**Background**

Hotels and restaurants lose staff time to carrying dishes along corridors and between tables. A maker of indoor service robots, selling through hotel-equipment dealers, needs a self-driving delivery robot that staff load and guests unload by hand.

**Goals**

- Carry 30 kg on at least three open levels, 10 kg on any one.
- Take the round 14 inch trays (368 mm over the rim) that hotels own, with 150 mm clear between levels, reached from behind and both sides.
- Drive at 0.7 m/s, start and stop on 1 in 12 ramps, and cross 8 mm door sills while moving.
- Work 12 hours on a charge and dock by itself.
- Notice people, low objects and stair edges across its full width.
- Show orders on a touch screen to a standing guest.
- Have an emergency stop that staff can slap. The robot must then stay put on a ramp, as it must without power. Staff must still be able to push it aside, even with a flat battery.

**Constraints**

- Within 520 mm wide, 640 mm long and 1,450 mm high; turning on the spot within a 700 mm circle; at most 65 kg empty.
- Withstand 250 N on the emergency stop and 200 N from a hand leaning on the edge of a loaded shelf.
- Indoor use, IP20. Spilled drinks must not reach the electrics.
- Battery exchange on the standing robot, with hand tools.
- 1,000 robots a year. The maker's tool room can keep at most a dozen moulds or stamping tools in service, and assembly is by hand.

The designer's answer:

## What the limits demand

I size for the heaviest robot allowed: 65 + 30 = 95 kg.

- **Ramp.** Slope 95 × 9.81 × 0.083 = 77 N, rolling about 14 N, starting at 0.5 m/s² 48 N: 139 N in all.
- **Shelf.** A 200 N hand at the rear edge, on top of 10 kg of dishes.
- **Emergency stop.** 250 N, wherever I put the button.
- **Width.** Tyres, skirt and trays share 520 mm, so the tyres go inside the skirt: 432 mm over both, under a 468 mm base.

## Keeping the tyres on the floor

Turning on the spot calls for two driven wheels near the middle, with casters before and behind.

| Choice | Options | Decision |
|---|---|---|
| Drive wheels | Fixed to the frame | With the front casters on an 8 mm sill, solid tyres hang 4 mm in the air |
| | Sprung, under a frame on four casters | At a friction of 0.4 the springs must always press with 348 N, over half the empty weight, and payload adds no grip |
| | **Rocker each side, tyre in front, caster behind** | Payload reaches the tyres |
| Shelf support | Corner posts | They block the side access |
| | Load-bearing plastic column | Each shelf needs a window about 114 mm wide, in a column only 170 mm wide at its waist |
| | **Steel spine in a light shell** | Shells carry no shelf load |
| Stop button | On the head's rear face | 250 N at 1.2 m is 300 Nm; under 100 Nm holds the empty robot down |
| | **Upright, struck from above** | The blow lands between the supports |

Each rocker turns on a 16 mm pin, with the axle 110 mm ahead and the trailing caster's contact 71 mm behind. A spring compressed from 120 to 90 mm presses with 92 N, 65 mm ahead of the pin. That moves 92 × 65 / 181 = 33 N from caster to tyre, and a little more through the frame. Rubber stops limit travel to 3.6° down and 5° up.

The tyres should carry about 41 % of the loaded weight, an estimate to be tested. The ramp start then needs a friction of 139 / 382 = 0.36, and a little more because the drive's pull tends to lift the rocker's nose.

## Torque and brakes without a gearbox

With a 172 mm tyre, each wheel needs 139 / 2 × 0.086 = 6.0 Nm. Bought hub motors give 7 Nm rated and 18 Nm peak, directly, on their own ball bearings. At 0.7 m/s they turn at 78 rpm.

Each motor has a 6 Nm spring-applied brake. Together they hold 2 × 6 / 0.086 = 140 N against the ramp's 77 N. A button in the head releases them; with a flat battery, a lever on each brake does, once half the skirt is unscrewed.

When the stop is triggered, the motors first slow the wheels evenly for 1 s. Loaded, from full speed down the ramp, that takes 95 × 0.7 + 77 = 144 N, or 6.2 Nm a wheel, over 0.7 × 1 / 2 = 0.35 m. Then timers on the boards close the brakes, whatever the controller does.

## Carrying shelves from one side

Even if held across its full 400 mm width, a bare 2.5 mm aluminium plate would see about 290 MPa at its root and yield. So each shelf has a tapering steel channel underneath, 110 mm wide and 52 mm deep at the root. Hand and dishes give 200 × 0.47 + 98 × 0.282 = 122 Nm there, or 34 MPa.

Two 40 × 20 × 2 mm tubes form the spine. The dishes on three shelves and one hand bring 190 Nm, about 45 MPa; the shelves' own weight adds about a seventh. Gussets take this back over a foot bolted to four posts. The tubes stand 70 mm apart, so the harness climbs between them.

Shelves are 226 mm apart. The channel leaves 168 mm at its deepest. A well in the base adds a fourth level, for things smaller than a tray.

## Seeing the floor

A laser scanner looks out of a slot in the base, with a sonar below it. A depth camera looks through the column's infrared-clear strip. A floor camera stands on end behind the same strip, 345 mm up. Its view reaches 55° down, so it meets the floor 345 / tan 55° = 242 mm ahead of itself, about 225 mm ahead of the skirt, and already spans 480 mm there.

## Ten moulds, and the rest from sheet and bar

At 1,000 a year the visible curved shells justify moulds. One shelf mould serves all three levels. The structure needs no stamping tools.

| Pieces | Material | Process and what it asks |
|---|---|---|
| Bottom plate, 5 mm | S355 | Laser cut, tapped, powder coated |
| Two decks, 4 mm; shelf plates, 2.5 mm | Aluminium 5052-H32 | Laser cut, flat |
| Caster bridge and pads 8 mm, head frame 4 mm, skirt and seam brackets 3 mm, battery tray and straps 2 mm | S235 | Laser cut, all but the pads bent, zinc plated |
| Spine and shelf brackets | S235 | Laser cut, sawn or bent, then welded and powder coated |
| Rocker arms, clamps, pivot blocks | Aluminium 6061-T6 | Milled |
| Pins, posts, guide rods | 11SMnPb30 | Turned |
| Springs | Spring steel | Coiled |
| Skirt halves, column halves, base top, shelves, 3 mm | ABS | Moulded with draft; ribs interlock at the seams |
| Head bezel, cover, crown, 2.5 mm | PC-ABS | Moulded; screw bosses follow the draw |
| Ring diffuser | PC | Moulded |
| Slot floor, dark strip, light bar, window, trim | Acrylic | Laser cut, flat |
| Slot wall, 1 mm | Steel DC01 | Laser cut and bent |
| Charging bars; panel | Brass C360; ABS V0 | Milled and plated; cut from sheet |
| Seals and pads; mat | Foam; silicone | Die cut |
| Three boards | FR4 | Etched and assembled |

Motors, casters, battery, servo driver, computer, sensors, contact strips, screen and switches are bought.

## Power, leads and spilled drinks

The battery stores 25.2 V × 26 Ah = 655 Wh, which allows 54 W for 12 hours. It charges through two bars at the rear, and an infrared eye guides it to the dock.

The power and control boards lie under a closed deck with capped openings. The harness leaves through a raised collar, dips so that it drips off, and climbs the spine. Shelf kerbs and foam seals help keep drinks out of the column. Motor and brake leads have slack for the rockers.

## Assembly and battery exchange

The rockers are built on the bench and dowelled to the bottom plate. The electronics deck follows, and the harness is plugged in while the boards lie open. Then come upper deck, spine, skirt with its contact strips, battery, column front, head, column rear, shelves and base top.

The skirt's screws are driven from the sides, so either half comes off the standing robot. For the battery, the charging panel and one strap come off, and the pack slides out through the rear hatch.

## Check against the brief

The model that follows still lacks five changes asked for below: brake handle, front casters, wider stance, a sensor that looks behind and a lower speed near people. All five hold up its release, and so do the tests of tipping and of the force on a person.

| Target | Verdict |
|---|---|
| 30 kg, 10 kg a level | Met by calculation: spine just over 50 MPa with the shelves' weight and a 200 N hand added, where S235 yields at 235 MPa |
| Trays, 150 mm clear, three-sided access | Met on the three shelves: 168 mm at the tightest between them |
| 0.7 m/s, 1 in 12 ramp | Met on torque: 6.0 Nm to start and 6.2 Nm to stop, of 7 Nm; grip to be tested |
| 8 mm sill while moving | Not met yet: the front casters are too weak; with stronger ones, to be tested |
| 12 hours; docking | Not shown: electronics, lamps and lifted brakes take about 37 of the 54 W; what drive and losses add over a day has to be worked out. Both to be tested |
| Detecting people, low objects and edges | Floor view covers the full width, and that of a 520 mm skirt from about 260 mm ahead of the camera; detection to be tested. Not met in backing: straight behind, only the contact strip notices anything, so a sensor for people, low objects and edges must be added there |
| Touch screen | Met: 10.1 inch, centred 1,187 mm up, leaning back 24° |
| Holding on a ramp; pushing by hand | Holding met: 140 N against 77 N, at a friction of about 77 / 382 = 0.20, which rubber tyres give on a dry floor. Pushing met with the button; with a flat battery, only after half the skirt is unscrewed, which misses the target. Cables must bring both brake levers to one handle that staff can hold while pushing; its force and their route are to be worked out |
| Envelope | Met: 468 × 603 × 1,300 mm over the contact strips; the wider skirt may bring it up to 520 mm wide, and no further |
| Turning circle | About 654 mm as modelled, over the front contact strip; the wider skirt and its fuller corners bring it close to 700 mm, which it must not pass: to be checked |
| 65 kg | Specified at 50 kg; summing the pieces gives about 58 kg; to be weighed |
| 250 N on the stop | Head frame about 100 of 235 MPa; plastic pod to be tested |
| 200 N on a shelf edge | Met in bending: 34 of 235 MPa; at a side edge 200 × 0.2 = 40 Nm twists an open channel, by an angle to be worked out and tested |
| IP20, spills | To be tested |
| Battery exchange | Met: the pack, 100 × 140 mm in section, passes a hatch of 156 × 150 mm once screws and plug are undone by hand |
| A dozen tools | Met: ten moulds, no stamping tools; foam and mat need only simple steel-rule dies |
| 1,000 a year | Processes chosen for it; output to be proved |

I accept these trade-offs, except where I ask for a change:

- From a standstill against a sill, the tyres may slip.
- A 10 mm ridge taken loaded at full speed may strike each front caster with about 1,070 N, well over its 50 kg rating. Front casters rated for at least 1,070 / 9.81 = 109 kg must replace them, and may need a higher bridge and wider openings in the bottom plate.
- Under the brakes alone, as when the power is cut, the empty robot nods a few degrees, and the robot must back slowly. So the stop button leaves the servo driver powered for 1 s, to slow the wheels evenly before the brakes close, and the controller caps backing at 0.2 m/s, where the robot has (0.2 / 0.7)² = 8 % of its energy at full speed. Tipping tests on the ramp, also with the power cut, have to confirm or change both. Loaded and on the level, the stopping distance grows from 95 × 0.7² / (2 × 140) = 0.17 m to 0.35 m. If the driver reports no slowing within 0.2 s, the controller closes the brakes at once. Should the controller fail too, they close only after 1 s, and the robot runs on for 0.7 × 1 + 0.17 = 0.87 m on the level, and further down a ramp; the tests have to cover this.
- Loaded, a steady sideways push of roughly 110 N at the top shelf may overturn it. Casters and rockers must stand wider apart, under a skirt of up to 520 mm with fuller corners, in which the casters can still swivel. At most 26 mm more on each side raises the push to only about 130 N, which has to be tested; a harder one still overturns it. That stays open: the buyer has yet to say what push it must bear, and more than this calls for ballast or a lower top shelf.
- Without a bumper, detection would rest on the sensors. So contact strips, 25 mm deep, trigger the stop: across the front of the skirt below the sonar, and across its rear above the charging panel, so that dock and battery pass underneath. They span about 400 of the skirt's 468 mm, and leave its flanks bare. Things lower than 120 mm in front or 250 mm behind pass under them, and no sensor looks straight behind yet. The rear strip stands out at most 8 mm past the shelves, so in backing a shelf may strike a person first, which the force test has to include. At full speed the robot runs on for 0.35 m, and loaded down the ramp on the brakes alone for 95 × 0.7² / (2 × (140 − 77)) = 0.37 m, far more than a strip can take up. So the controller must drive more slowly near people; how slowly has to be worked out, and the force on a person tested.
- The stop button's pod overhangs the front edge of a top-shelf tray from about 125 mm up.

design.py (build123d, millimetres) builds the pieces and their assembly, and ends with product, the parts list, where each made piece names the folder of its shop programs. Its other words: bodies: what moves as one, the first standing still; joins: how the copies of a body hold; joints: a tree, each at 0 in the pose drawn; stops: copies that meet at the end of a range; rolls: how it runs on the floor; springs: their two ends; cables: drawn only; order: each copy with the way it comes from, and how far; show: about six seconds of the product at work; along: threaded on before the wire is fixed; carries: the load of its use; yearly: how many are made in a year; spec: the ratings, loads, sizes and flows of such a product; drives: what moves each axis; tools: tool points with their payload. Part 1 of 4:

FILE: design.py
"""Delivery robot: two front casters, and on each side a rocker with a braked hub motor and a rear caster, under a waisted column with three shelves and a screen head.
The origin is on the floor under the middle of the skirt; the robot drives toward -y."""

import math
from bisect import bisect

from build123d import *


SIDES = (-1, 1)
UP, DOWN, FORE, AFT, LEFT, RIGHT = (0, 0, 1), (0, 0, -1), (0, -1, 0), (0, 1, 0), (-1, 0, 0), (1, 0, 0)
CLEARANCE = {3: 3.4, 4: 4.5, 5: 5.5, 6: 6.6, 8: 9}


def pairs(*spots):
    """Each spot on the left and on the right."""
    return [(side * x, *rest) for x, *rest in spots for side in SIDES]


def both_sides(half):
    """Corners of the right half of an outline, and their mirror images."""
    return half + [(-x, *rest) for x, *rest in half[::-1] if x]


def corners(x, y, centre=(0, 0)):
    return [(centre[0] + u, centre[1] + v) for u, v in pairs((x, -y), (x, y))]


def shifted(spots, x=0, y=0):
    return [(u + x, v + y) for u, v in spots]


# ---- Skin. A row is: height, half width, y of the seam at the widest line, y of the tip, fullness (2 is an ellipse)
HEIGHT = 1300
WALL, HEAD_WALL, SEAM_GAP = 3, 2.5, 0.6
ROOT_R, RIB_ROOT_R = WALL / 2, 1  # in the inside corners between moulded walls, and at the roots of wells and rings
EDGE_BREAK = 0.3  # milled on the cut edges of the plates that a hand reaches, and not drawn
SEAT_T = 2.5  # the floor of a screw well
SEAM_DRAFT = 1.2  # degrees
SKIRT_Z, SLOT_Z, BODY_Z, RIM_Z, CROWN_Z = 35, 256, 296, 402, 1264
SKIRT = [(SKIRT_Z, 233.5, 0, -281, 2.9), (40, 234, 0, -282, 2.9), (49, 234, 0, -282, 2.9), (56, 232, 0, -278, 2.9),  # a bead runs round the lower edge
         (235, 232, 0, -278, 2.9), (SLOT_Z, 232, 0, -276, 2.9), (BODY_Z, 231, 0, -272, 2.9)]
SKIRT_REAR = [(z, half, seam, -tip, n) for z, half, seam, tip, n in SKIRT]
COLUMN = [(BODY_Z, 231, 0, -272, 2.9), (335, 227, -8, -272, 2.9), (370, 219, -24, -272, 2.9), (RIM_Z, 204, -51, -272, 2.9),
          (445, 177, -98, -272, 2.9), (500, 146, -146, -272, 2.9), (560, 120, -178, -272, 2.9), (616, 104, -196, -272, 2.9),
          (670, 94, -203, -272, 3), (724, 88, -205, -272, 3), (800, 85, -205, -270, 3), (884, 88, -205, -267, 3),
          (937, 94, -205, -264, 3), (990, 105, -205, -261, 3), (1042, 118, -203, -257, 3), (1090, 130, -199, -252, 3)]
COLUMN_BACK = (10, -24, -68, -112, -134, -140, -142, -142, -142, -142, -142, -142, -140, -136)  # from the third row up
COLUMN_REAR = [(z, half, seam, back, n) for (z, half, seam, _, n), back in zip(COLUMN[2:], COLUMN_BACK)]
BASE_TOP = [(z, half, seam, back, n) for (z, half, seam, _, n), back in zip(COLUMN, (272, 270, 264, 254, 236))]
HEAD = [(1055, 123, -202, -256, 3), (1075, 129, -200, -257, 3.2), (1095, 135, -196, -257, 3.8), (1120, 141, -190, -253, 4.4),
        (1160, 146, -180, -241, 4.6), (1200, 147, -171, -228, 4.6), (1240, 141, -163, -212, 4.4), (CROWN_Z, 130, -159, -199, 4)]
HEAD_BACK = (-138, -135, -126, -114, -102, -99, -105, -117)
HEAD_REAR = [(z, half, seam, back, 3) for (z, half, seam, _, _), back in zip(HEAD, HEAD_BACK)]
CROWN_FULLNESS, CROWN_CUT, CROWN_SHIFT = 2.3, 0.53, 6
NECK_Y, NECK_Z, NECK_TILT, NECK_R = -255, 1064, 7, 900  # the seam under the head dips in the middle

# ---- Skirt
SCOOP_W, SCOOP_CORNER, SCOOP_DEPTH, SCOOP_Z, SCOOP_TOP, LEDGE_H = 410, 40, 10, 204, 254, 10
LUG_W, LUG_T, LUG_PAST, LUG_DRAFT, LUG_PLAY, WASHER_T = 18, 2.2, 7, 0.6, 0.5, 0.8
LOW_LUGS, HIGH_LUGS, WEB_Y = pairs((45, 262)), pairs((68, 255)), 267  # x, and distance from the seam
WEB_H, WEB_ABOVE, WEB_NOTCH = 6, 1, both_sides([(2, 0, 0), (8, 16, 0)])  # each low lug's web, and its notch in the bottom plate
SEAM_SCREW, LOW_SCREW_Z = (228.5, 20, 236), 66  # x of the seat, distance from the seam, height
LOW_SCREWS = {-1: (225, 82, LOW_SCREW_Z), 1: (220.5, 114, LOW_SCREW_Z)}  # before and behind the tyre
FLAT_W, FLAT_PAST, FLAT_L = 14, 5, 90  # the flats that the screws are sunk in
SKIRT_RIBS = {-1: (47, 115, 185), 1: (41, 84, 150, 215)}  # heights
SONAR_Y, SONAR_Z, SONAR_D, SONAR_HEADS, SONAR_PAD_W, SONAR_PAD_R = -275.5, 231, 14, pairs((12, 0)), 40, 40
SONAR_SEAT, SONAR_EARS = 11, pairs((25, 0))
PANEL_W, PANEL_H, PANEL_T, PANEL_R, PANEL_Y, PANEL_Z = 184, 162, 3, 8, 269, 132
PANEL_SCREWS, HATCH_W, HATCH_H, HATCH_DROP = corners(85, 72), 156, 150, 4
BAR_L, BAR_W, BAR_T, BAR_EDGE, BAR_ROWS, BAR_SCREW_X, BAR_TAP = 100, 12, 10, 2, (17, -9), 35, 6
BAR_HOLES, TERMINAL_T, TERMINAL_REACH, TERMINAL_H, WAVE_T = [*pairs((BAR_SCREW_X, 0)), (0, 0)], 0.8, 10, 8, 0.5
SWITCH_AT, JACK_AT, DOCK_EYE_AT = (0, -37), (-32, -37), (32, -37)
VENTS = pairs(*[(x, z) for x in (26, 76) for z in (223, 231, 239)])
# Contact strips, before (-1) and behind (1): height of the lower edge; x and height of the lead's hole; and their section, as height and depth
CONTACT_LOW, CONTACT_LEADS = {-1: 120, 1: 250}, {-1: (-30, 138), 1: (70, 265)}
CONTACT_PROFILE = [(0, 16), (6, 22), (18, 25), (30, 22), (36, 16)]

# ---- Column and base top
RING_Z, RING_D, RING_H, RING_WALL, BUTTON_D = 700, 64, 9, 2, 35
STRIP_W, STRIP_T, RECESS_W, RECESS_Y = 62, 2, 68, -267
PANEL_HOLE = 22.5  # for 22 mm push buttons, IEC 60947-5-1
RING_BOARD_D, RING_BOARD_BORE, RING_PLUG_R = 58, 41, 24.5
DEPTH_Z, DEPTH_EARS, DEPTH_SEAT_Y = 590, 52, -252  # depth camera behind the strip
FLOOR_EYE, FLOOR_EYE_Z, FLOOR_EYE_EARS, FLOOR_EYE_LENSES = (18, 34, 14), 345, [(0, -25), (0, 25)], [(0, -7), (0, 7)]  # floor camera behind the strip
BARRIER_T, BARRIER_GAP, BARRIER_HOLE = 1.5, 1, 11  # foam between it and the strip, free and squeezed
SEAM_RIB_W, SEAM_RIB_T, SEAM_RIB_L, SEAM_PLAY = 5, 1.4, 6, 0.3
FRONT_RIBS, REAR_RIBS = (320, 360, 460, 560, 680, 800, 920, 1030), (510, 620, 740, 860, 980)  # heights
SEAL_T, SEAL_GAP = 3, 2  # foam seals, free and squeezed
COLUMN_SEAL = both_sides([(80, -31, 500), (163, -37, 120), (196, -47, 1), (196, -35, 1), (165, -26, 120), (80, -20, 500)])
TIE_Z, TIE_W, TIE_H, TIE_KNOT, TIE_T, TIE_LEAN = 1013, 138, 44, 24, 5, 4
CARD_Z, CARD_W, CARD_H, CARD_T, CARD_LEAN = 965, 67, 46, 3, 3
WELL_HALF, WELL_Y, WELL_FRONT, WELL_REAR, WELL_Z, WELL_SLOPE, RIM_R, MOUTH_R = 181, 45, -8, 234, 346, 6, 6, 4
STEP_Y, STEP_Z, STEP_R, STEP_LEAN = 190, 374, 6, 2  # a ledge across the rear of the well
WELL_SCREWS = pairs((138, 40), (90, 165))
MAT_T, MAT_OUTLINE = 2, both_sides([(165, 12, 38), (157, 148, 120), (108, 185, 12)])

# ---- Shelves
SHELF_Z, SHELF_PITCH, SHELF_T = 605, 226, 3
SHELF_LEVELS = [SHELF_Z + k * SHELF_PITCH for k in range(3)]
SHELF_OUTLINE = [(45, -132, 300), (196, -98, 120), (203, 72, 50), (168, 125, 45), (206, 178, 25), (180, 272, 90), (40, 292, 400)]  # x, y, corner radius
LIP_OUTLINE = [(0, 60, 20), (196, 150, 20), (176, 262, 80), (0, 288, 500)]
LIP_H, LIP_T, LIP_START, LIP_RAMP = 20, 2.8, 180, 45
KERB_W, KERB_H, KERB_SET_BACK = 140, 8, 2  # turns spills away from the column
SHELF_PLATE_T, SHELF_PLATE_INSET = 2.5, 3
SHELF_STUDS, SHELF_STUD_L = pairs((38, -75), (38, 220)), 12
PEGS, PEG_D, PEG_H, PEG_PLAY, PEG_SLOT = [(0, -60), (0, 205)], 4, 2, 0.2, 8
TRAY_D, TRAY_BASE_D, TRAY_H, TRAY_Y = 368, 326, 27, 92
BRACKET_W, BRACKET_L, BRACKET_H, BRACKET_TIP, BRACKET_T = 110, 430, 52, 18, 2.5
BRACKET_HEEL, BRACKET_TIP_R = 70, 10  # where its cheeks begin to taper, and their corner at the tip
BRACKET_END_T, BRACKET_END_GAP = 6, 0.3  # the plate that is welded into its root, and the gap to each cheek
TAPE_Y, TAPE_W = -155, 20  # the seal round a bracket
BRACKET_SCREWS = pairs((25, -12), (25, -40))  # from the bracket's top

# ---- Head
SCREEN_W, SCREEN_H, SCREEN_Y, SCREEN_Z, SCREEN_TILT = 217, 136, -209, 1187, 24
SCREEN = Plane.XZ.rotated((-SCREEN_TILT, 0, 0))
SCREEN.origin = (0, SCREEN_Y, SCREEN_Z)
DISPLAY_W, DISPLAY_H, DISPLAY_T, DISPLAY_SCREWS = 229, 149, 10, corners(82, 50)
GASKET_T, GASKET_GAP, OPENING_W, OPENING_H, OPENING_R = 3, 2, SCREEN_W + 3, SCREEN_H + 2, 7  # foam between glass and bezel
GLOW_Z, GLOW_W, GLOW_H, GLOW_T, GLOW_Y = 1112, 79, 10, 3, -253.5
WINDOW_Z, WINDOW_W, WINDOW_H, WINDOW_T, WINDOW_Y = 1088, 77, 30, 2, -268
HOUSING_W, HOUSING_H, HOUSING_R = 79, 32, 3  # the camera stands out from the chin
LENS_SLOT_W, LENS_SLOT_H = 56, 11
CAMERA_SCREWS, CAMERA_Y = pairs((12, WINDOW_Z)), WINDOW_Y + 9
FRAME_W, FRAME_T, FRAME_TOP, FRAME_REAR, FRAME_LIP = 190, 4, 1262, -130, 30
FRAME_VENT, DISPLAY_LEAD = (84, 56), (-25, -58)
CHIN_SCREWS, HEAD_SCREWS = pairs((85, 1085)), pairs((30, 1080), (48, 1080))
COVER_SCREWS = pairs((112, -220, 1098), (128, -190, 1212))  # x, y where the bosses meet, z
NAPE_SCREWS = pairs((45, 1242))  # from the cover into the frame's lip
CROWN_SCREWS, ANTENNAS, ANTENNA_LEADS = pairs((82, -146)), pairs((45, -148)), pairs((18, -148))
TABLET_W, TABLET_H, TABLET_SCREWS = 120, 80, corners(55, 35)
STOP_Z, STOP_Y, STOP_SEAT_T, STOP_LEAN, POD_R = 1259, -94, 3.6, 1, 3  # the stop button stands on a pod behind the crown
POD = [(z, half, -125, back, 2.6) for z, half, back in ((1168, 24, -106), (1195, 28, -84), (1222, 31, -72), (CROWN_Z, 31, -69))]
RELEASE_AT, RELEASE_WELL_D = (78, -109, 1210), 28  # the brakes' release button, sunk in the back of the head
SPEAKERS, SPEAKER_Y, SPEAKER_D, SPEAKER_EARS, GRILLE_Y = pairs((66, 1160)), -120, 40, 27, -99

# ---- Chassis
PLATE_Z, PLATE_T = 41, 5
PLATE_TOP = PLATE_Z + PLATE_T
MID_Z, DECK_Z, DECK_T = 249, 297, 4
MID_TOP, DECK_TOP = MID_Z + DECK_T, DECK_Z + DECK_T
POST_X, FRONT_POST_Y, REAR_POST_Y, POST_D, POST_AF, POST_STUD, POST_TAP = 98, -55, 115, 20, 19, 20, 20
POSTS, LOWER_POSTS = pairs((POST_X, FRONT_POST_Y), (POST_X, REAR_POST_Y)), pairs((POST_X, FRONT_POST_Y))  # the rear ones stand on the pivot blocks
STUD_RELIEF, STUD_RELIEF_D = 3, 6.2
CASTER_X, CASTER_Y, CASTER_D, CASTER_W, CASTER_TRAIL, CASTER_H, CASTER_OPENING, CASTER_SLOT = 130, -180, 75, 24, 20, 100, 122, 96
CASTER_RACE = CASTER_H - 17
CASTER_PLATE_W, CASTER_PLATE_T, CASTER_HOLES = 60, 3, corners(23, 23)
BRIDGE_W, BRIDGE_T, BRIDGE_R, BRIDGE_LEG, BRIDGE_TIP, BRIDGE_HOLES = 76, 8, 10, 62, 168, corners(22, 24)
NOSES, NOSE_R, NOSE_GAP = (4, 22, 45), 10, 0.5  # of the upper deck, in degrees from the seam
ANGLE_T, ANGLE_PAST = 3, 8  # the brackets that the skirt is screwed to
SKIRT_BRACKET_W, SKIRT_BRACKET_HOLES, SEAM_BRACKET_HOLES = 18, [(-15, 0), (-26, 0)], [(-15, -10), (-15, 10)]  # from the face that the skirt lies on

# ---- Drive and suspension
# The frame stands on the front casters and on the two pivots, so no spring bears its weight. Each pivot shares its load, and with it the payload,
# between tyre and rear caster: the tyres keep over a third of the weight, empty or loaded, and braking presses them down
TRACK, TYRE_D, TYRE_W, HUB_D, AXLE_D, AXLE_AF, AXLE_END = 384, 172, 48, 124, 16, 14, 84
AXLE_Y, AXLE_Z = 15, TYRE_D / 2
BRAKE_D, BRAKE_BACK, BRAKE_FRONT, DISC_D, DISC_FACES, LEVER_L = 84, -46, -26.5, 72, (-33, -29), 110  # along the axle, from the middle of the tyre
WHEEL_NOTCHES = [(164, 172, 10), (143, 76, 6)]  # in the bottom plate, for tyre and brake: x, length, corner radius
ARM_X, ARM_W, PIVOT_Y, PIVOT_Z, REAR_CASTER_Y, DROOP, BUMP = 127, 30, 125, 130, 176, 3.6, 5
CASTERS, CASTER_SWAY = pairs((CASTER_X, CASTER_Y), (ARM_X, REAR_CASTER_Y)), (-8, 6)  # how far the rear ones move with the rocker
GROOVE_W, CLAMP_L, CLAMP_H, CLAMP_R, CLAMP_GAP, CLAMP_HOLES = 16.05, 48, 20, 3, 1, corners(8, 16)
EYE_R, HEEL_L, HEEL_T, CASTER_PAD_T, HEEL_HOLES = 17, 48, 18, 8, [(0, -14), (0, 14)]
BUSH_BORE, BUSH_D, BUSH_L, BUSH_FLANGE, BUSH_FLANGE_T = 16, 20, 14, 24, 2
BLOCK_T, BLOCK_Y, BLOCK_FOOT_L, BLOCK_TOP_L = 16, 87, 38, 24
DOWELS, DOWEL_D, DOWEL_L, DOWEL_HOLE = [(0, -13), (0, 13)], 4, 12, 4.1  # ISO 2338
PIN_D, COLLAR_D, PIVOT_PLAY, SPIGOT_L = BUSH_BORE - 0.03, 24, 0.2, BLOCK_T - 0.5
JOURNAL_L = ARM_W + 2 * (BUSH_FLANGE_T + PIVOT_PLAY)
COLLAR_T = ARM_X - JOURNAL_L / 2 - POST_X - BLOCK_T / 2
ROD_Y, ROD_D, STEM_D, STEM_L, ROD_TAP, ROD_HOLE, ROD_HOLE_L, ROD_RELIEF = 60, 16, 10, 95.5, 14, 12, 6, 15
BUFFER_D, BUFFER_H, BUFFER_STUD, BUMP_BORE, BUMP_D, BUMP_H = 20, 12, 10, 9.7, 17, 5
# Each spring presses with 92 N, which moves 41 N from the casters onto the tyre
SPRING_D, SPRING_WIRE, SPRING_COILS, SPRING_FREE, SPRING_FITTED = 23, 2.5, 15, 120, 90
LEAD_IN, LARGE_WASHER_T, THICK_WASHER_T = 0.4, 2, 4
ROD_L = PIVOT_Z + SPRING_FITTED - PLATE_TOP

# ---- Spine
TUBE_X, TUBE_Y, TUBE_W, TUBE_DEPTH, TUBE_WALL, TUBE_R, TUBE_TOP = 45, -216, 20, 40, 2, 3, 1062
TUBE_FRONT, TUBE_REAR, TUBE_SIDE = TUBE_Y - TUBE_DEPTH / 2, TUBE_Y + TUBE_DEPTH / 2, TUBE_X + TUBE_W / 2
FOOT_T, FOOT_OUTLINE, FOOT_SCREWS = 4, [(66, -244), (114, -78), (114, 131)], pairs((75, -165))
FOOT_TOP = DECK_TOP + FOOT_T
GUSSET = [(-228, 0), (122, 0), (122, 16), (-55, 33), (-200, 165), (-228, 165)]  # y, height over the foot
TAB_T, TAB_H, TAB_X, TAB_LEVELS, LOW_TAB_X, LOW_TAB_Z = 3, 24, 62, (500, 780, 950), 115, 325
TAB_HOLE, FLOAT_L, FLOAT_W, REAR_FLOAT_L, REAR_WELL_D = 4.8, 9, 5.4, 6.5, 13  # each half of the column hangs on its top screws; the others sit in upright slots
DRAIN_W = 56
SHELL_SCREWS = pairs((LOW_TAB_X, LOW_TAB_Z), *[(TAB_X, z) for z in TAB_LEVELS])
PAD_W, PAD_H, PAD_T, PAD_ABOVE, PAD_SHELL_SCREWS = 110, 84, 6, 4, pairs((20, -68))
PAD_FACE = TUBE_REAR + PAD_T
BRACKET_LEVELS = [z - SHELF_PLATE_T for z in SHELF_LEVELS]
REAR_SCREWS = [(x, level + z) for level in BRACKET_LEVELS for x, z in PAD_SHELL_SCREWS]
BREATHER_D, BREATHER_Z = 10, REAR_SCREWS[2][1]
HEAD_PLATE_W, HEAD_PLATE_T, HEAD_PLATE_Z, HEAD_PLATE_H, LEAD_NOTCH_W = 116, 5, 1030, 62, 38
SADDLE_W, SADDLE_L, SADDLE_H, SADDLE_T, SADDLE_BELOW = 40, 26, 10, 2, 68

# ---- Electrics
BATTERY, BATTERY_Y, BATTERY_GAP, BATTERY_PLAY, BATTERY_PLUG = (100, 200, 140), 125, 7, 1, (-39, 118)  # the plug: x, and height on the rear face
BATTERY_PAD_T, BATTERY_PAD = 10, both_sides([(45, -12, 4), (45, 12, 4)])
SPACER_D, SPACER_H = 10, 6
HOLD_T, HOLD_Z, HOLD_TOP, HOLD_STUDS, HOLD_STUD_L = 2, PLATE_TOP + SPACER_H, 146, corners(36, 80), 20  # the battery's tray
BATTERY_Z, HOLD_END, HOLD_EAR_X = HOLD_Z + HOLD_T, BATTERY[1] / 2 + BATTERY_GAP, 80
STRAP_W, STRAP_H, STRAP_Z, STRAP_STEM, STRAP_LIP, STRAP_SCREW_X, CLINCH_HOLE = 150, 28, 98, 56, 30, 68, 5.4
INLET_AT, INLET_W, INLET_H = (68, 129), 15, 23  # the cut-out for the panel's socket
DRIVER, DRIVER_Y, DRIVER_EARS, EAR_T = (116, 97, 31), -45, corners(68, 36), 3
COMPUTER, COMPUTER_Y, COMPUTER_EARS = (136, 110, 40), 185, corners(77, 40)
LIDAR_Y, LIDAR_W, LIDAR_H, LIDAR_HOLES = -118, 77, 39, corners(30, 30)
FLOOR_T, FLOOR_SCREWS = 3, pairs((75, -90), (200, -50))
SLOT_WALL_T, SLOT_WALL_Y, SLOT_WALL_X, WING_L, WING_ANGLE, WALL_FOOT = 1, -74, 108, 134, 30, 18
GROMMET_D, GROMMET_BORE, SMALL_GROMMET_D, SMALL_GROMMET_BORE, HEAD_GROMMET_D, HEAD_GROMMET_BORE = 40, 34, 16, 10, 10, 5
RISER_COLLAR, FUSE_CAP_D, FUSE_CAP_Y, SCREW_CAP_D = 14, 80, 48, 8
RISER, MAINS_X, REAR_WAY = (0, -32), 48, (135, 150)
MID_GROMMETS = [RISER, *pairs((MAINS_X, RISER[1]), REAR_WAY)]
LIDAR_LEAD, FLOOR_LEAD, SERIAL_LEAD, LAMP_LEAD_X = (0, LIDAR_Y), (-72, 70), (0, 253), -90
BOARD_T, STANDOFF_D, STANDOFF_L = 1.6, 4.2, 10
BOARD_Z = MID_Z + STANDOFF_L
POWER_W, POWER_L, POWER_Y, POWER_HOLES = 170, 140, 70, [(-24, -14), *corners(80, 50)]  # the first props the fuses
CONTROL_W, CONTROL_L, CONTROL_Y, CONTROL_HOLES = 100, 70, 200, corners(45, 30)
# Sockets at the boards' edges: the way that each faces, and its place along that edge
LINK_X = -2.5
POWER_PLUGS = {"battery": (FORE, -MAINS_X), "drive": (FORE, MAINS_X), "right brake": (LEFT, -15), "left brake": (LEFT, -5), "release": (LEFT, 6.5), "head": (LEFT, 18.5),
               "computer": (LEFT, 30), "stop": (RIGHT, -6), "charge": (RIGHT, 11), "switch": (AFT, 62), "control": (AFT, LINK_X)}
CONTROL_PLUGS = {"power": (FORE, LINK_X), "button": (LEFT, -19), "ring": (LEFT, -8), "slot lamps": (LEFT, 3), "floor lamps": (LEFT, 14), "CAN": (RIGHT, -16),
                 "sonar": (RIGHT, 1.5), "dock eye": (RIGHT, 16.5), "computer": (AFT, 0), "front strip": (AFT, -24), "rear strip": (AFT, 26)}
LINK = ["BRAKE_V", "LIFT", "+5V", "GND", "DRIVE_V", "RELAY_1", "RELAY_2", "SAFE", "BAR_V", "CORD_V", "SENSE"]  # the cores between the two boards
PLUG_DEPTH = 8
LAMP_L, LAMP_W, LAMP_T = 140, 10, 3
SLOT_LAMPS = [(0, -252, 0), (-150, -190, -45), (150, -190, 45)]  # x, y, degrees
FLOOR_LAMPS = [(-82, -30, 90), (82, -30, 90), (0, -180, 90)]


# ================================================================ Shapes that several pieces share


def row_at(rows, z):
    """The row at height z, on a smooth curve through the given rows that never overshoots them."""
    rate = lambda i: [(b - a) / (rows[i + 1][0] - rows[i][0]) for a, b in zip(rows[i], rows[i + 1])]

    def slope(i):
        if i in (0, len(rows) - 1):
            return rate(min(i, len(rows) - 2))
        return [2 * p * q / (p + q) if p * q > 0 else 0 for p, q in zip(rate(i - 1), rate(i))]

    k = min(max(bisect([row[0] for row in rows], z) - 1, 0), len(rows) - 2)
    h = rows[k + 1][0] - rows[k][0]
    t = (z - rows[k][0]) / h
    if not 0 <= t <= 1:
        end = k + (t > 1)
        return [a + p * (z - rows[end][0]) for a, p in zip(rows[end], slope(end))]
    return [(1 + 2 * t) * (1 - t) ** 2 * a + t * (1 - t) ** 2 * h * p + t * t * (3 - 2 * t) * b + t * t * (t - 1) * h * q
            for a, b, p, q in zip(rows[k], rows[k + 1], slope(k), slope(k + 1))]


def rim_point(row, degrees, gap=0):
    """A point of a row's half outline, from the right seam (0) over the tip (90) to the left seam (180)."""
    z, half, seam, tip, n = row
    seam += math.copysign(gap, tip - seam)
    c, s = math.cos(math.radians(degrees)), math.sin(math.radians(degrees))
    r = (abs(c) ** n + abs(s) ** n) ** (-1 / n)
    return Vector((half - math.tan(math.radians(SEAM_DRAFT)) * abs(tip - seam) * r * s) * r * c, seam + (tip - seam) * r * s, z)


def skin_point(rows, z, degrees, inset=0):
    """The same on the skin at height z, or on the face that lies inset under it."""
    at = lambda dz, turn: rim_point(row_at(rows, z + dz), degrees + turn, SEAM_GAP / 2)
    if not inset:
        return at(0, 0)
    normal = (at(0, 0.1) - at(0, -0.1)).cross(at(6, 0) - at(-6, 0)).normalized() * math.copysign(1, rows[0][3] - rows[0][2])
    return at(0, 0) - Vector(normal.X, normal.Y, 0) * inset / (normal.X**2 + normal.Y**2)


def skin_y(rows, x, z):
    _, half, seam, tip, n = row_at(rows, z)
    return seam + (tip - seam) * (1 - abs(x / half) ** n) ** (1 / n)


def half_outline(point):
    """A spline through point(degrees), from seam to seam."""
    step = 7.5
    ways = [(point(a + 0.05) - point(a - 0.05)) * step / 0.1 for a in (0, 180)]
    return Edge.make_spline([point(k * step) for k in range(25)], ways, parameters=list(range(25)), scale=False)


def half_section(point, past=0):
    """A half outline, closed across its seams or past them."""
    edge = half_outline(point)
    a, b = edge @ 0, edge @ 1
    out = Vector(0, math.copysign(past, a.Y - (edge @ 0.5).Y), 0)
    back = [b, b + out, a + out, a] if past else [b, a]
    return Wire([edge, *(Edge.make_line(p, q) for p, q in zip(back, back[1:]))])


def half_body(rows, low, high, inset=0, past=0, step=22):
    """The solid behind one half of the skin; with inset, the room inside its shell."""
    count = max(round((high - low) / step), 4)
    levels = [low + (high - low) * (k / count / 2 + (1 - math.cos(math.pi * k / count)) / 4) for k in range(count + 1)]  # closer at the rims
    return Solid.make_loft([half_section(lambda a: skin_point(rows, z, a, inset), past) for z in levels])


def whole_section(z, half, seam, front, rear, n_front, n_rear):
    return Wire([half_outline(lambda a: rim_point((z, half, seam, tip, n), a)) for tip, n in ((front, n_front), (rear, n_rear))])


def oval(z, inset):
    """The skirt's outline at height z, inset, in twelve arcs."""
    point = lambda a: skin_point(SKIRT if a % 360 < 180 else SKIRT_REAR, z, a % 360 if a % 360 < 180 else -a % 360, inset)
    flat = lambda a: (point(a).X, point(a).Y)
    with BuildSketch() as sketch:
        with BuildLine():
            for a in range(0, 360, 30):
                ThreePointArc(flat(a - 15), flat(a), flat(a + 15))
        make_face()
    return sketch.sketch


def rounded_outline(spots):
    """An outline through corners (x, y, radius)."""
    with BuildSketch() as sketch:
        turn = sum(a[0] * b[1] - b[0] * a[1] for a, b in zip(spots, spots[1:] + spots[:1]))
        Polygon(*[spot[:2] for spot in (spots if turn > 0 else spots[::-1])], align=None)
        for x, y, radius in spots:
            if radius:
                fillet(sketch.vertices().sort_by_distance((x, y, 0))[0], radius)
    return sketch.sketch


def bent(line, t, r):
    """The side view of a sheet t thick along a centre line, with bends of inner radius r."""
    points = [Vector(*p) for p in line]
    normals = [Vector(0, 0, 1).cross(b - a).normalized() for a, b in zip(points, points[1:])]
    faces = []
    for side in SIDES:
        spots = []
        for p, a, b in zip(points, normals[:1] + normals, normals + normals[-1:]):
            q, turn = p + (a + b) * side * t / 2 / (1 + a.dot(b)), a.cross(b).Z
            spots.append((q.X, q.Y, 0 if abs(turn) < 1e-9 else r if turn * side > 0 else r + t))
        faces += spots[::side]
    return rounded_outline(faces)


def across(y):
    """The plane at y that looks forward, with x to the right and its y up."""
    return Plane.XZ.offset(-y)


def cone(at, way, d, length, draft=0.75):
    """A boss or a core pin: d across at its end, growing along way."""
    return Solid.make_cone(d / 2, d / 2 + length * math.tan(math.radians(draft)), length, Plane(at, z_dir=way))


def pin(at, way, d, length):
    return Solid.make_cylinder(d / 2, length, Plane(at, z_dir=way))


def pilot(at, way, d, length):
    """The core pin for a thread-forming screw."""
    return cone(at, way, d, length, -0.5)


def flared(plane, w, h, r, depth, flare):
    """A rounded rectangle on plane that grows by flare all round over depth."""
    with BuildPart() as part:
        for z, more in ((0, 0), (depth, flare)):
            with BuildSketch(plane.offset(z)):
                RectangleRounded(w + 2 * more, h + 2 * more, r + more)
        loft(ruled=True)
    return part.part


def moved_to(plane, x, y):
    return Plane(plane.from_local_coords((x, y)), plane.x_dir, plane.z_dir)


def holes(spots, d):
    """Circles at the spots, to cut with."""
    with BuildSketch() as sketch:
        with Locations(*spots):
            Circle(d / 2)
    return sketch.sketch


# ================================================================ Skirt


SONAR = moved_to(across(SONAR_Y), 0, SONAR_Z)


def blended(a, b, width):
    """The smaller of two depths, with the corner between them rounded."""
    return -width * math.log(math.exp(-a / width) + math.exp(-b / width))


def scoop_depth(at, inset):
    """How far the scoop lies under that point of the skin. Its ledge and its ends slope down from a U-shaped outline into a floor,
    which runs out under the slot and rises to the sonar's upright pad."""
    x, r = abs(at.X), SCOOP_CORNER
    side = r - math.hypot(max(x + r - SCOOP_W / 2, 0), max(SCOOP_Z - LEDGE_H + r - at.Z, 0))
    floor = SCOOP_DEPTH * (SCOOP_TOP - at.Z) / (SCOOP_TOP - SCOOP_Z)
    pad = SONAR_Y - at.Y + max(x - SONAR_PAD_W / 2, 0) ** 2 / (2 * SONAR_PAD_R)
    return blended(side + 1.4 * inset, blended(floor, pad, ROOT_R / 2) + inset, ROOT_R)


def scoop(inset=0):
    """What the scoop under the laser slot takes out of the skirt; with inset, what its wall takes of the room."""
    sections = []
    for z in range(SCOOP_Z - 2 * LEDGE_H, SLOT_Z + LEDGE_H, 2):
        points = [skin_point(SKIRT, z, a, scoop_depth(skin_point(SKIRT, z, a), inset)) for a in range(24, 157, 2)]
        front = [points[-1], *(Vector(side * SCOOP_W, y, z) for side, y in ((-1, -100), (-1, -320), (1, -320), (1, -100))), points[0]]
        sections.append(Wire([Edge.make_spline(points, parameters=list(range(len(points)))), *(Edge.make_line(p, q) for p, q in zip(front, front[1:]))]))
    return Solid.make_loft(sections)


def skirt_lugs(way):
    """They take no screws: the low ones slide onto the bottom plate, with a web that enters a notch in it, and the high ones under the middle deck. Way is -1 in front"""
    lugs = [flared(moved_to(across(way * WEB_Y), x, PLATE_TOP + WEB_ABOVE - WEB_H / 2), LUG_T, WEB_H, 0.5, -way * 20, 0.25) for x, _ in LOW_LUGS]
    for spots, seat, up in ((LOW_LUGS, PLATE_TOP, 1), (HIGH_LUGS, MID_Z - LUG_PLAY, -1)):
        for x, y in spots:
            with BuildPart() as lug:
                for reach, lead_in in ((-LUG_PAST, 1), (3 - LUG_PAST, 0), (36, 0)):
                    more, rise = (length * math.tan(math.radians(LUG_DRAFT)) for length in (reach, reach - LUG_PAST))
                    with BuildSketch(across(way * (y + reach))):
                        with Locations((x, seat + up * (lead_in - rise))):
                            Rectangle(LUG_W + 4 * more, LUG_T + more + rise - lead_in, align=(Align.CENTER, Align.MIN if up > 0 else Align.MAX))
                loft(ruled=True)
            lugs.append(lug.part)
    return lugs


def skirt_seats(way):
    """Where the screws of one half bear: on each flank, one under the middle deck and one over the bottom plate. Each plane looks outward."""
    return [Plane((x, way * y, z), x_dir=(0, way, 0), z_dir=(math.copysign(1, x), 0, 0)) for x, y, z in pairs(SEAM_SCREW, LOW_SCREWS[way])]


def screw_flats(way, inset=0):
    """What the flats for those screws, which run out toward the tip, take out of the flanks; with inset, what their walls take of the room"""
    r, slope = FLAT_W / 2 + inset, math.tan(math.radians(LUG_DRAFT))
    plan = [(-r, -r, r - 0.5), (FLAT_L, -r - FLAT_L * slope * 1.2, 0), (FLAT_L, r + FLAT_L * slope * 1.2, 0), (-r, r, r - 0.5)]
    floor = [(-r, (r - FLAT_PAST) * slope - inset, 0), (-FLAT_PAST, -inset, 0), (FLAT_PAST, -inset, 0), (FLAT_L, -inset - (FLAT_L - FLAT_PAST) * slope, 0), (FLAT_L, 10, 0), (-r, 10, 0)]
    with BuildPart() as flat:
        extrude(rounded_outline(plan), amount=10, both=True)
        extrude(Plane.XZ * rounded_outline(floor), amount=2 * r, both=True, mode=Mode.INTERSECT)
    return [seat.location * flat.part for seat in skirt_seats(way)]


def skirt_holes(way):
    return [pin(seat.origin, -seat.z_dir, CLEARANCE[4], WALL + 1) for seat in skirt_seats(way)]


def contact_hole(way):
    """For the contact strip's lead; the strip covers it."""
    x, z = CONTACT_LEADS[way]
    return cone((x, way * 265, z), (0, way, 0), 5, 20)


def make_front_skirt(drilled=True):
    ears = [SONAR.from_local_coords((x, y, -SONAR_SEAT)) for x, y in SONAR_EARS]
    with BuildPart() as room:
        add(half_body(SKIRT, SKIRT_Z - 2, SLOT_Z + 2, WALL, 5, step=9))
        add(scoop(WALL), mode=Mode.SUBTRACT)
        fillet(room.edges(Select.NEW), ROOT_R)
        add(screw_flats(-1, WALL), mode=Mode.SUBTRACT)
        add(skirt_lugs(-1), mode=Mode.SUBTRACT)
        add([cone(at, FORE, 6, SONAR_SEAT - 1) for at in ears], mode=Mode.SUBTRACT)  # bosses
    with BuildPart() as skirt:
        add(half_body(SKIRT, SKIRT_Z, SLOT_Z, step=9))
        add(room.part, mode=Mode.SUBTRACT)
        add(scoop(), mode=Mode.SUBTRACT)
        fillet(skirt.edges(Select.NEW), ROOT_R + WALL)
        add(screw_flats(-1), mode=Mode.SUBTRACT)
        extrude(SONAR.offset(1) * holes(SONAR_HEADS, SONAR_D + 0.6), amount=-WALL - 2, mode=Mode.SUBTRACT)
        add([pilot(at, FORE, 2.4, SONAR_SEAT - WALL) for at in ears], mode=Mode.SUBTRACT)
        add(contact_hole(-1), mode=Mode.SUBTRACT)
        add([seam_ribs(SKIRT, SKIRT_REAR, z) for z in SKIRT_RIBS[-1]])
        if drilled:
            add(skirt_holes(-1), mode=Mode.SUBTRACT)
    return skirt.part


PANEL = Plane((0, PANEL_Y, PANEL_Z), x_dir=(-1, 0, 0), z_dir=AFT)


def panel_recess(more=0):
    """With more, the outside of its wall."""
    return flared(PANEL.offset(-more), PANEL_W + 1 + 2 * more, PANEL_H + 1 + 2 * more, PANEL_R + 0.5 + more, 15, 1.2)


def make_rear_skirt(drilled=True):
    """With the battery's hatch, which the charging panel closes, and the computer's vents"""
    screws = [PANEL.from_local_coords((x, y, -11)) for x, y in PANEL_SCREWS]
    with BuildPart() as room:
        add(half_body(SKIRT_REAR, SKIRT_Z - 2, BODY_Z + 2, WALL, 5, step=8))
        add([panel_recess(WALL), *screw_flats(1, WALL)], mode=Mode.SUBTRACT)
        add(skirt_lugs(1) + [cone(at, AFT, 7, 10) for at in screws], mode=Mode.SUBTRACT)
    with BuildPart() as skirt:
        add(half_body(SKIRT_REAR, SKIRT_Z, BODY_Z - SEAM_GAP, step=9))
        add(room.part, mode=Mode.SUBTRACT)
        add([panel_recess(), *screw_flats(1)], mode=Mode.SUBTRACT)
        add(flared(moved_to(PANEL.offset(1), 0, -HATCH_DROP), HATCH_W, HATCH_H, 6, -WALL - 2, 0.2), mode=Mode.SUBTRACT)
        add([pilot(at, AFT, 2.9, 12) for at in screws], mode=Mode.SUBTRACT)
        with BuildSketch(across(PANEL_Y + 14)):
            with Locations(*VENTS):
                SlotOverall(40, 4)
        extrude(amount=25, taper=-1, mode=Mode.SUBTRACT)
        add(contact_hole(1), mode=Mode.SUBTRACT)
        add([seam_ribs(SKIRT_REAR, SKIRT, z) for z in SKIRT_RIBS[1]])
        if drilled:
            add(skirt_holes(1), mode=Mode.SUBTRACT)
    return skirt.part


def make_charge_panel():
    with BuildPart() as panel:
        with BuildSketch():
            RectangleRounded(PANEL_W, PANEL_H, PANEL_R)
            add(holes(PANEL_SCREWS, 4), mode=Mode.SUBTRACT)
            add(holes(pairs(*[(BAR_SCREW_X, y) for y in BAR_ROWS]), CLEARANCE[4]), mode=Mode.SUBTRACT)
            with Locations(*[(-TERMINAL_REACH / 2, y) for y in BAR_ROWS]):  # each terminal is screwed straight onto its bar
                SlotCenterToCenter(TERMINAL_REACH, BAR_W - 2, mode=Mode.SUBTRACT)
            add(holes([JACK_AT, DOCK_EYE_AT], 12.2), mode=Mode.SUBTRACT)  # both have M12 x 1 barrels
            with Locations(SWITCH_AT):
                Rectangle(19.2, 12.9, mode=Mode.SUBTRACT)  # snap-in rocker switch, 19 x 13
        extrude(amount=PANEL_T)
    return panel.part


def make_charge_bar():
    with BuildPart() as bar:
        with BuildSketch():
            SlotOverall(BAR_L, BAR_W)
        extrude(amount=BAR_T)
        fillet(bar.edges().group_by(Axis.Z)[-1], BAR_EDGE)
        extrude(holes(BAR_HOLES, 4), amount=BAR_TAP, mode=Mode.SUBTRACT)
        extrude(holes(BAR_HOLES, 3.3), amount=BAR_TAP + 1.5, mode=Mode.SUBTRACT)
    return bar.part


# ================================================================ Column and base top


def over_neck(gap=0):
    """All that lies above the seam between column and head."""
    seam = Plane((0, NECK_Y, NECK_Z), x_dir=UP, z_dir=AFT).rotated((NECK_TILT, 0, 0))
    return Solid.make_cylinder(NECK_R - gap, 500, moved_to(seam, NECK_R, 0).offset(-150))


def leaning(z, degrees, proud):
    """A flat on the column's chest."""
    plane = Plane.XZ.rotated((-degrees, 0, 0))
    plane.origin = (0, skin_y(COLUMN, 0, z) - proud, z)
    return plane


TIE, CARD = leaning(TIE_Z, TIE_LEAN, 0.4), leaning(CARD_Z, CARD_LEAN, 0.6)
RING = moved_to(across(RECESS_Y), 0, RING_Z)
FLOOR_CAMERA = moved_to(across(RECESS_Y + BARRIER_GAP), 0, FLOOR_EYE_Z)  # its face


def beside_seam(rows, z, distance, inset):
    """The point under the skin that lies so far from the right seam."""
    _, _, seam, tip, _ = row_at(rows, z)
    return skin_point(rows, z, math.degrees(math.asin(distance / abs(tip - seam))), inset)


def seam_ribs(rows, other, z):
    """Left and right, a rib that reaches over the seam and bears on the inside of the other shell. The shells have them by turns, which keeps the seam flush"""
    _, _, seam, tip, _ = row_at(rows, z)
    way, depth = math.copysign(1, seam - tip), abs(tip - seam)
    x = min(beside_seam(other, z + side * SEAM_RIB_T, SEAM_RIB_L / 2, WALL).X for side in SIDES) - SEAM_PLAY
    nose = seam + way * SEAM_RIB_L
    outline = [(x - SEAM_RIB_W, nose), (x - 1.2, nose), (x, seam + way * SEAM_RIB_L / 2), (x + 0.1, seam)]
    for k in range(16):
        root = beside_seam(rows, z, 2 + k * depth / 18, WALL / 2)
        outline.append((root.X, root.Y))
        if root.X < x - SEAM_RIB_W - 2:
            break
    thick = SEAM_RIB_T / 2 + depth * math.tan(math.radians(LUG_DRAFT))
    wedge = [(nose, z - SEAM_RIB_T / 2, 0), (nose, z + SEAM_RIB_T / 2, 0), (nose - way * depth, z + thick, 0), (nose - way * depth, z - thick, 0)]
    with BuildPart() as ribs:
        extrude(Plane.XY.offset(z) * rounded_outline([(u, v, 0) for u, v in outline]), amount=thick, both=True)
        extrude(Plane.YZ * rounded_outline(wedge), amount=300, both=True, mode=Mode.INTERSECT)
        mirror(about=Plane.YZ)
    return ribs.part


def strip_recess(inset=0):
    with BuildPart() as part:
        with BuildSketch(across(RECESS_Y + inset)):
            with Locations((0, BODY_Z - 50)):
                SlotCenterPoint((0, 0), (0, RING_Z - BODY_Z + 50), RECESS_W + 1.2 * inset)
        extrude(amount=12, taper=-25)
    return part.part


def make_column_front(drilled=True):
    seat = TUBE_FRONT - TAB_T
    camera = [(0, DEPTH_SEAT_Y, DEPTH_Z + side * DEPTH_EARS) for side in SIDES] + [tuple(FLOOR_CAMERA.from_local_coords((*ear, -FLOOR_EYE[2]))) for ear in FLOOR_EYE_EARS]
    with BuildPart() as room:
        add(half_body(COLUMN, BODY_Z - 4, COLUMN[-1][0] + 4, WALL, 5))
        add(strip_recess(WALL), mode=Mode.SUBTRACT)
        add([cone((x, seat, z), FORE, 8.4, 40) for x, z in SHELL_SCREWS] + [cone(at, FORE, 6, at[1] - RECESS_Y - 1) for at in camera], mode=Mode.SUBTRACT)  # bosses
    with BuildPart() as shell:
        add(half_body(COLUMN, BODY_Z, COLUMN[-1][0]))
        add(over_neck(), mode=Mode.SUBTRACT)
        add(room.part, mode=Mode.SUBTRACT)
        add(strip_recess(), mode=Mode.SUBTRACT)
        add([seam_ribs(COLUMN, BASE_TOP if z < RIM_Z else COLUMN_REAR, z) for z in FRONT_RIBS])
        add([flared(moved_to(TIE, x, 0), 16, 14, 5, -2.5, 1) for x in (-32, 0, 32)])  # flats for the tape under knot and wings
        add(flared(CARD, CARD_W - 25, CARD_H - 12, 4, -2, 1))
        add([pilot((x, seat, z), FORE, 3.4, seat - skin_y(COLUMN, abs(x) + 1.5, z) - 0.8 * WALL) for x, z in SHELL_SCREWS], mode=Mode.SUBTRACT)
        add([pilot(at, FORE, 2.4, at[1] - RECESS_Y - WALL) for at in camera], mode=Mode.SUBTRACT)
        with BuildSketch(RING):  # windows for both cameras and the ring light's plug
            with Locations((0, FLOOR_EYE_Z - RING_Z)):
                RectangleRounded(FLOOR_EYE[0] + 2, FLOOR_EYE[1] + 2, 4)
            with Locations((0, DEPTH_Z - RING_Z)):
                RectangleRounded(20, 76, 6)
            with Locations((0, -RING_PLUG_R)):
                RectangleRounded(12, 10, 2)
        extrude(amount=-WALL - 1, taper=-2, mode=Mode.SUBTRACT)
        if drilled:
            add(pin(RING.origin, AFT, PANEL_HOLE, WALL + 1), mode=Mode.SUBTRACT)
    return shell.part


BARRIER_OUTLINE = both_sides([(FLOOR_EYE[0] / 2, side * FLOOR_EYE[1] / 2, 3) for side in SIDES])


def make_light_barrier():
    """Black foam, squeezed by a third between floor camera and dark strip. Emitter and receiver each look through a hole of their own"""
    with BuildPart() as barrier:
        extrude(rounded_outline(BARRIER_OUTLINE), amount=BARRIER_T)
        extrude(holes(FLOOR_EYE_LENSES, BARRIER_HOLE), amount=BARRIER_T, mode=Mode.SUBTRACT)
    return barrier.part


def rear_wells():
    return [cone((x, PAD_FACE + SEAT_T, z), AFT, REAR_WELL_D, 80, 1) for x, z in REAR_SCREWS]


def make_column_rear(drilled=True):
    """With a window for each shelf bracket, wells for its own screws and a breather hole"""
    with BuildPart() as room:
        add(half_body(COLUMN_REAR, RIM_Z - 4, COLUMN[-1][0] + 4, WALL, 45))
    with BuildPart() as wells:
        add([cone((x, PAD_FACE, z), AFT, REAR_WELL_D + 4, 85, 1) for x, z in REAR_SCREWS])
        add(half_body(COLUMN_REAR, RIM_Z, COLUMN[-1][0], WALL / 2, 45), mode=Mode.INTERSECT)
    with BuildPart() as shell:
        add(half_body(COLUMN_REAR, RIM_Z + SEAL_GAP, COLUMN[-1][0]))
        add(over_neck(), mode=Mode.SUBTRACT)
        add(room.part, mode=Mode.SUBTRACT)
        add(wells.part)
        add([seam_ribs(COLUMN_REAR, COLUMN, z) for z in REAR_RIBS])
        add(rear_wells(), mode=Mode.SUBTRACT)
        with BuildSketch(across(PAD_FACE)):
            add(holes(REAR_SCREWS[-2:], CLEARANCE[4]))
            with Locations(*REAR_SCREWS[:-2]):
                SlotOverall(REAR_FLOAT_L, CLEARANCE[4], rotation=90)
        extrude(amount=-4, mode=Mode.SUBTRACT)
        add(bracket_windows(), mode=Mode.SUBTRACT)
        if drilled:
            add(pin(skin_point(COLUMN_REAR, BREATHER_Z, 90, -1), FORE, BREATHER_D, WALL + 2), mode=Mode.SUBTRACT)
    return shell.part


def bracket_windows():
    gap = SEAL_GAP - 0.3  # the draft opens it to the seal's gap in the wall
    return [flared(moved_to(across(-165), 0, z - BRACKET_H / 2 - 1), BRACKET_W + 2 * gap, BRACKET_H + 2 + 2 * gap, 2 * BRACKET_T + gap, -50, 1) for z in BRACKET_LEVELS]


def make_column_seal():
    """Lies on the base top, squeezed by a third under the column's rear edge"""
    with BuildPart() as seal:
        extrude(rounded_outline(COLUMN_SEAL), amount=SEAL_T)
    return seal.part


def well_section(z, more):
    more += WELL_SLOPE * (z - RIM_Z) / (RIM_Z - WELL_Z)
    return whole_section(z, WELL_HALF + more, WELL_Y, WELL_FRONT - more, WELL_REAR + more, 3.5, 2.3)

def well(wall=0):
    """The fourth storage level, with its floor rounded into its side, and a ledge at its rear."""
    radius, floor = 8 + wall, WELL_Z - wall
    cove = [(floor + radius * (1 - math.cos(a)), wall - radius * (1 - math.sin(a))) for a in map(math.radians, (12, 32, 52, 72, 90))]
    side = [(cove[-1][0] + k * 3.6, wall) for k in range(1, 16)]
    levels = [(floor, cove[0][1]), *cove[1:], *side]
    front, top, low = STEP_Y + wall, STEP_Z - wall, floor - 5
    ledge = [(front - (top - low) * math.tan(math.radians(STEP_LEAN)), low, 0), (front, top, STEP_R - wall), (WELL_REAR + 10, top, 0), (WELL_REAR + 10, low, 0)]
    with BuildPart() as room:
        add(Solid.make_loft([well_section(z, more) for z, more in levels]))
        extrude(Plane.YZ * rounded_outline(ledge), amount=WELL_HALF, both=True, mode=Mode.SUBTRACT)
        fillet(room.edges(Select.NEW), ROOT_R + wall / 3)
    return room.solid()


def base_top_body(wall=0, past=0):
    """The rear of the base, up to its rounded rim."""
    with BuildPart() as body:
        add(half_body(BASE_TOP, BODY_Z - past, RIM_Z - wall, wall, past, step=12))
        fillet(body.edges().group_by(Axis.Z)[-1].sort_by(SortBy.LENGTH)[-1], RIM_R - wall)
    return body.part


def floor_wells():
    return [cone((x, y, DECK_TOP + SEAT_T), UP, 9.5, WELL_Z - DECK_TOP) for x, y in WELL_SCREWS]


def make_base_top():
    with BuildPart() as room:
        add(base_top_body(WALL, 5))
        add(well(WALL), mode=Mode.SUBTRACT)
        fillet(room.edges(Select.NEW), ROOT_R)
        add([cone((x, y, DECK_TOP), UP, 13.5, WELL_Z - DECK_TOP) for x, y in WELL_SCREWS], mode=Mode.SUBTRACT)  # feet on the deck
        fillet(room.edges(Select.NEW), ROOT_R)
    with BuildPart() as shell:
        add(base_top_body())
        add(room.part, mode=Mode.SUBTRACT)
        add(well(), mode=Mode.SUBTRACT)
        fillet(shell.edges(Select.NEW), MOUTH_R)
        add(floor_wells() + [pin((x, y, DECK_TOP), UP, CLEARANCE[4], 4) for x, y in WELL_SCREWS], mode=Mode.SUBTRACT)
    return shell.part


def make_well_mat():
    """Covers the screws in the floor of the well"""
    with BuildPart() as mat:
        extrude(rounded_outline(MAT_OUTLINE), amount=MAT_T)
    return mat.part


def make_dark_strip():
    """Black to the eye, but clear to the infrared of the depth camera behind it; the origin is the centre of the ring light."""
    with BuildPart() as strip:
        with BuildSketch():
            with Locations((0, -12)):
                Rectangle(STRIP_W, RING_Z - BODY_Z - 12, align=(Align.CENTER, Align.MAX))
            Circle(RING_D / 2 + 0.3, mode=Mode.SUBTRACT)
        extrude(amount=STRIP_T)
    return strip.part


def ring_section():
    out, well_r, w, h = RING_D / 2, BUTTON_D / 2 + 0.3, RING_WALL, RING_H
    return [(PANEL_HOLE / 2, 0, 0), (well_r + w - 0.1, 0, 1.5 * w), (well_r + w + 0.1, h - w, 1), (out - w - 0.2, h - w, 3), (out - w, 0, 0),
            (out, 0, 0), (out - 0.25, h, 3 + w), (well_r + 0.2, h, 1 + w), (well_r, w, w / 2), (PANEL_HOLE / 2, w, 0)]


def make_ring_diffuser():
    with BuildPart() as ring:
        revolve(Plane.XZ * rounded_outline(ring_section()), Axis.Z)
    return ring.part


def make_bow_tie():
    with BuildPart() as tie:
        with BuildSketch():
            add(rounded_outline([(TIE_W / 2, -TIE_H / 2, 1), (TIE_W / 2, TIE_H / 2, 1), (0, 0.8, 0), (-TIE_W / 2, TIE_H / 2, 1), (-TIE_W / 2, -TIE_H / 2, 1), (0, -0.8, 0)]))
            Circle(TIE_KNOT / 2)
        extrude(amount=TIE_T)
    return tie.part


def plaque(w, h, t, r):
    with BuildPart() as part:
        with BuildSketch():
            RectangleRounded(w, h, r)
        extrude(amount=t)
    return part.part


def make_name_card():
    return plaque(CARD_W, CARD_H, CARD_T, 2)


# ================================================================ Shelves


def make_shelf():
    """The origin is on its underside, over the robot's origin."""
    lip_top = SHELF_T + LIP_H
    with BuildPart() as lip:
        outline = rounded_outline(both_sides(LIP_OUTLINE))
        extrude(outline, amount=lip_top + 1, taper=1)
        extrude(offset(outline, -LIP_T, mode=Mode.PRIVATE), amount=lip_top + 1, taper=-1, mode=Mode.SUBTRACT)
        ramp = [(LIP_START, 1, 0), (320, 1, 0), (320, lip_top, 0), (LIP_START + LIP_RAMP, lip_top, 40), (LIP_START + 3, SHELF_T + 8, 5)]
        extrude(Plane.YZ * rounded_outline(ramp), amount=250, both=True, mode=Mode.INTERSECT)
    with BuildPart() as kerb:
        outline = offset(rounded_outline(both_sides(SHELF_OUTLINE)), -KERB_SET_BACK, mode=Mode.PRIVATE)
        extrude(outline, amount=SHELF_T + KERB_H, taper=1)
        extrude(offset(outline, -LIP_T, mode=Mode.PRIVATE), amount=SHELF_T + KERB_H, taper=-1, mode=Mode.SUBTRACT)
        ends = both_sides([(KERB_W / 2 + KERB_H, 1, 0), (KERB_W / 2, SHELF_T + KERB_H - 0.01, 8)])
        extrude(Plane.XZ * rounded_outline(ends), amount=200, mode=Mode.INTERSECT)
    with BuildPart() as shelf:
        extrude(rounded_outline(both_sides(SHELF_OUTLINE)), amount=SHELF_T, taper=2)
        add([lip.part, kerb.part])
        fillet(shelf.edges(Select.NEW), ROOT_R)
        extrude(holes(PEGS, PEG_D), amount=-PEG_H, taper=2)
    return shelf.part


def make_shelf_plate():
    """Backs the shelf out to its edge, and bears the load. A hole and a slot take the shelf's pegs."""
    with BuildPart() as plate:
        with BuildSketch():
            add(rounded_outline(both_sides(SHELF_OUTLINE)))
            offset(amount=-SHELF_PLATE_INSET)
            add(holes(SHELF_STUDS, 5), mode=Mode.SUBTRACT)
            add(holes(PEGS[:1], PEG_D + PEG_PLAY), mode=Mode.SUBTRACT)
            with Locations(PEGS[1]):
                SlotOverall(PEG_SLOT, PEG_D + PEG_PLAY, rotation=90, mode=Mode.SUBTRACT)
        extrude(amount=SHELF_PLATE_T)
    return plate.part


def make_shelf_bracket():
    """A tapering channel; the origin is the top of its root"""
    t, x = BRACKET_T, (BRACKET_W - BRACKET_T) / 2
    with BuildPart() as bracket:
        extrude(Plane.XZ * bent([(-x, -BRACKET_H), (-x, -t / 2), (x, -t / 2), (x, -BRACKET_H)], t, t), amount=BRACKET_L, dir=AFT)
        cheek = [(0, 1, 0), (0, -BRACKET_H, 0), (BRACKET_HEEL, -BRACKET_H, 0), (BRACKET_L, -BRACKET_TIP, BRACKET_TIP_R), (BRACKET_L, 1, 0)]
        extrude(Plane.YZ * rounded_outline(cheek), amount=BRACKET_W, both=True, mode=Mode.INTERSECT)
        with BuildSketch():
            with Locations((0, BRACKET_L * 0.6)):
                RectangleRounded(56, 170, 15)
            add(holes([(u, v - PAD_FACE) for u, v in SHELF_STUDS], CLEARANCE[5]))
        extrude(amount=-2 * t, mode=Mode.SUBTRACT)
    return bracket.part


def make_bracket_end():
    """Welded into the channel's root along web and cheeks, flush with its end, and screwed to the spine's pad"""
    high = BRACKET_H - BRACKET_T
    return drilled_plate(BRACKET_W - 2 * (BRACKET_T + BRACKET_END_GAP), high, BRACKET_END_T, high / 2 - BRACKET_H, (BRACKET_SCREWS, CLEARANCE[6]))


def make_bracket_seal():
    """Foam tape over the bracket's top and sides, squeezed by a third in the column's window"""
    x, z = (BRACKET_W + SEAL_T) / 2, SEAL_T / 2
    with BuildPart() as seal:
        extrude(Plane.XZ * bent([(-x, -BRACKET_H), (-x, z), (x, z), (x, -BRACKET_H)], SEAL_T, 2 * BRACKET_T), amount=TAPE_W, dir=AFT)
    return seal.part


def make_serving_tray():
    """A round 14 inch waiter's tray."""
    t = 2.5
    line = [(0, t / 2), (TRAY_BASE_D / 2, t / 2), (TRAY_D / 2 - 11, TRAY_H - t / 2), (TRAY_D / 2, TRAY_H - t / 2)]
    with BuildPart() as tray:
        revolve(Plane.XZ * bent(line, t, 4), Axis.Z)
    return tray.part


# ================================================================ Head


GLOW, WINDOW = moved_to(across(GLOW_Y), 0, GLOW_Z), moved_to(across(WINDOW_Y), 0, WINDOW_Z)


def screen_recess(more=0):
    """Flares from the screen to the face; with more, the outside of its wall."""
    with BuildPart() as part:
        with BuildSketch(SCREEN.offset(GASKET_GAP)):
            RectangleRounded(OPENING_W + 2 * more, OPENING_H + 2 * more, OPENING_R + more)
        with BuildSketch(moved_to(across(SCREEN_Y - 30), 0, SCREEN_Z + 3).rotated((-SCREEN_TILT, 0, 0))):
            RectangleRounded(SCREEN_W + 44 + 2 * more, SCREEN_H + 30 + 2 * more, 36 + more)
        loft(ruled=True)
    return part.part


GASKET_OUTLINE, GASKET_OPENING = (both_sides([(w / 2, -h / 2, r), (w / 2, h / 2, r)]) for w, h, r in ((DISPLAY_W, DISPLAY_H, 5), (OPENING_W, OPENING_H, OPENING_R)))


def make_screen_gasket():
    """Squeezed by a third between the display's glass and the bezel"""
    with BuildPart() as gasket:
        extrude(rounded_outline(GASKET_OUTLINE), amount=GASKET_T)
        extrude(rounded_outline(GASKET_OPENING), amount=GASKET_T, mode=Mode.SUBTRACT)
    return gasket.part


def glow_recess(more=0):
    return flared(GLOW.offset(-more), GLOW_W + 0.6 + 2 * more, GLOW_H + 0.6 + 2 * more, 2.3 + more, 8, 0.3)


def camera_housing(inset=0):
    """With inset, the room inside it."""
    with BuildPart() as housing:
        add(flared(WINDOW.offset(-inset), HOUSING_W - 2 * inset, HOUSING_H - 2 * inset, HOUSING_R - 0.6 * inset, -18, 0.4))
        if inset:
            fillet(housing.faces().sort_by(Axis.Y)[0].edges(), inset / 2)
    return housing.part
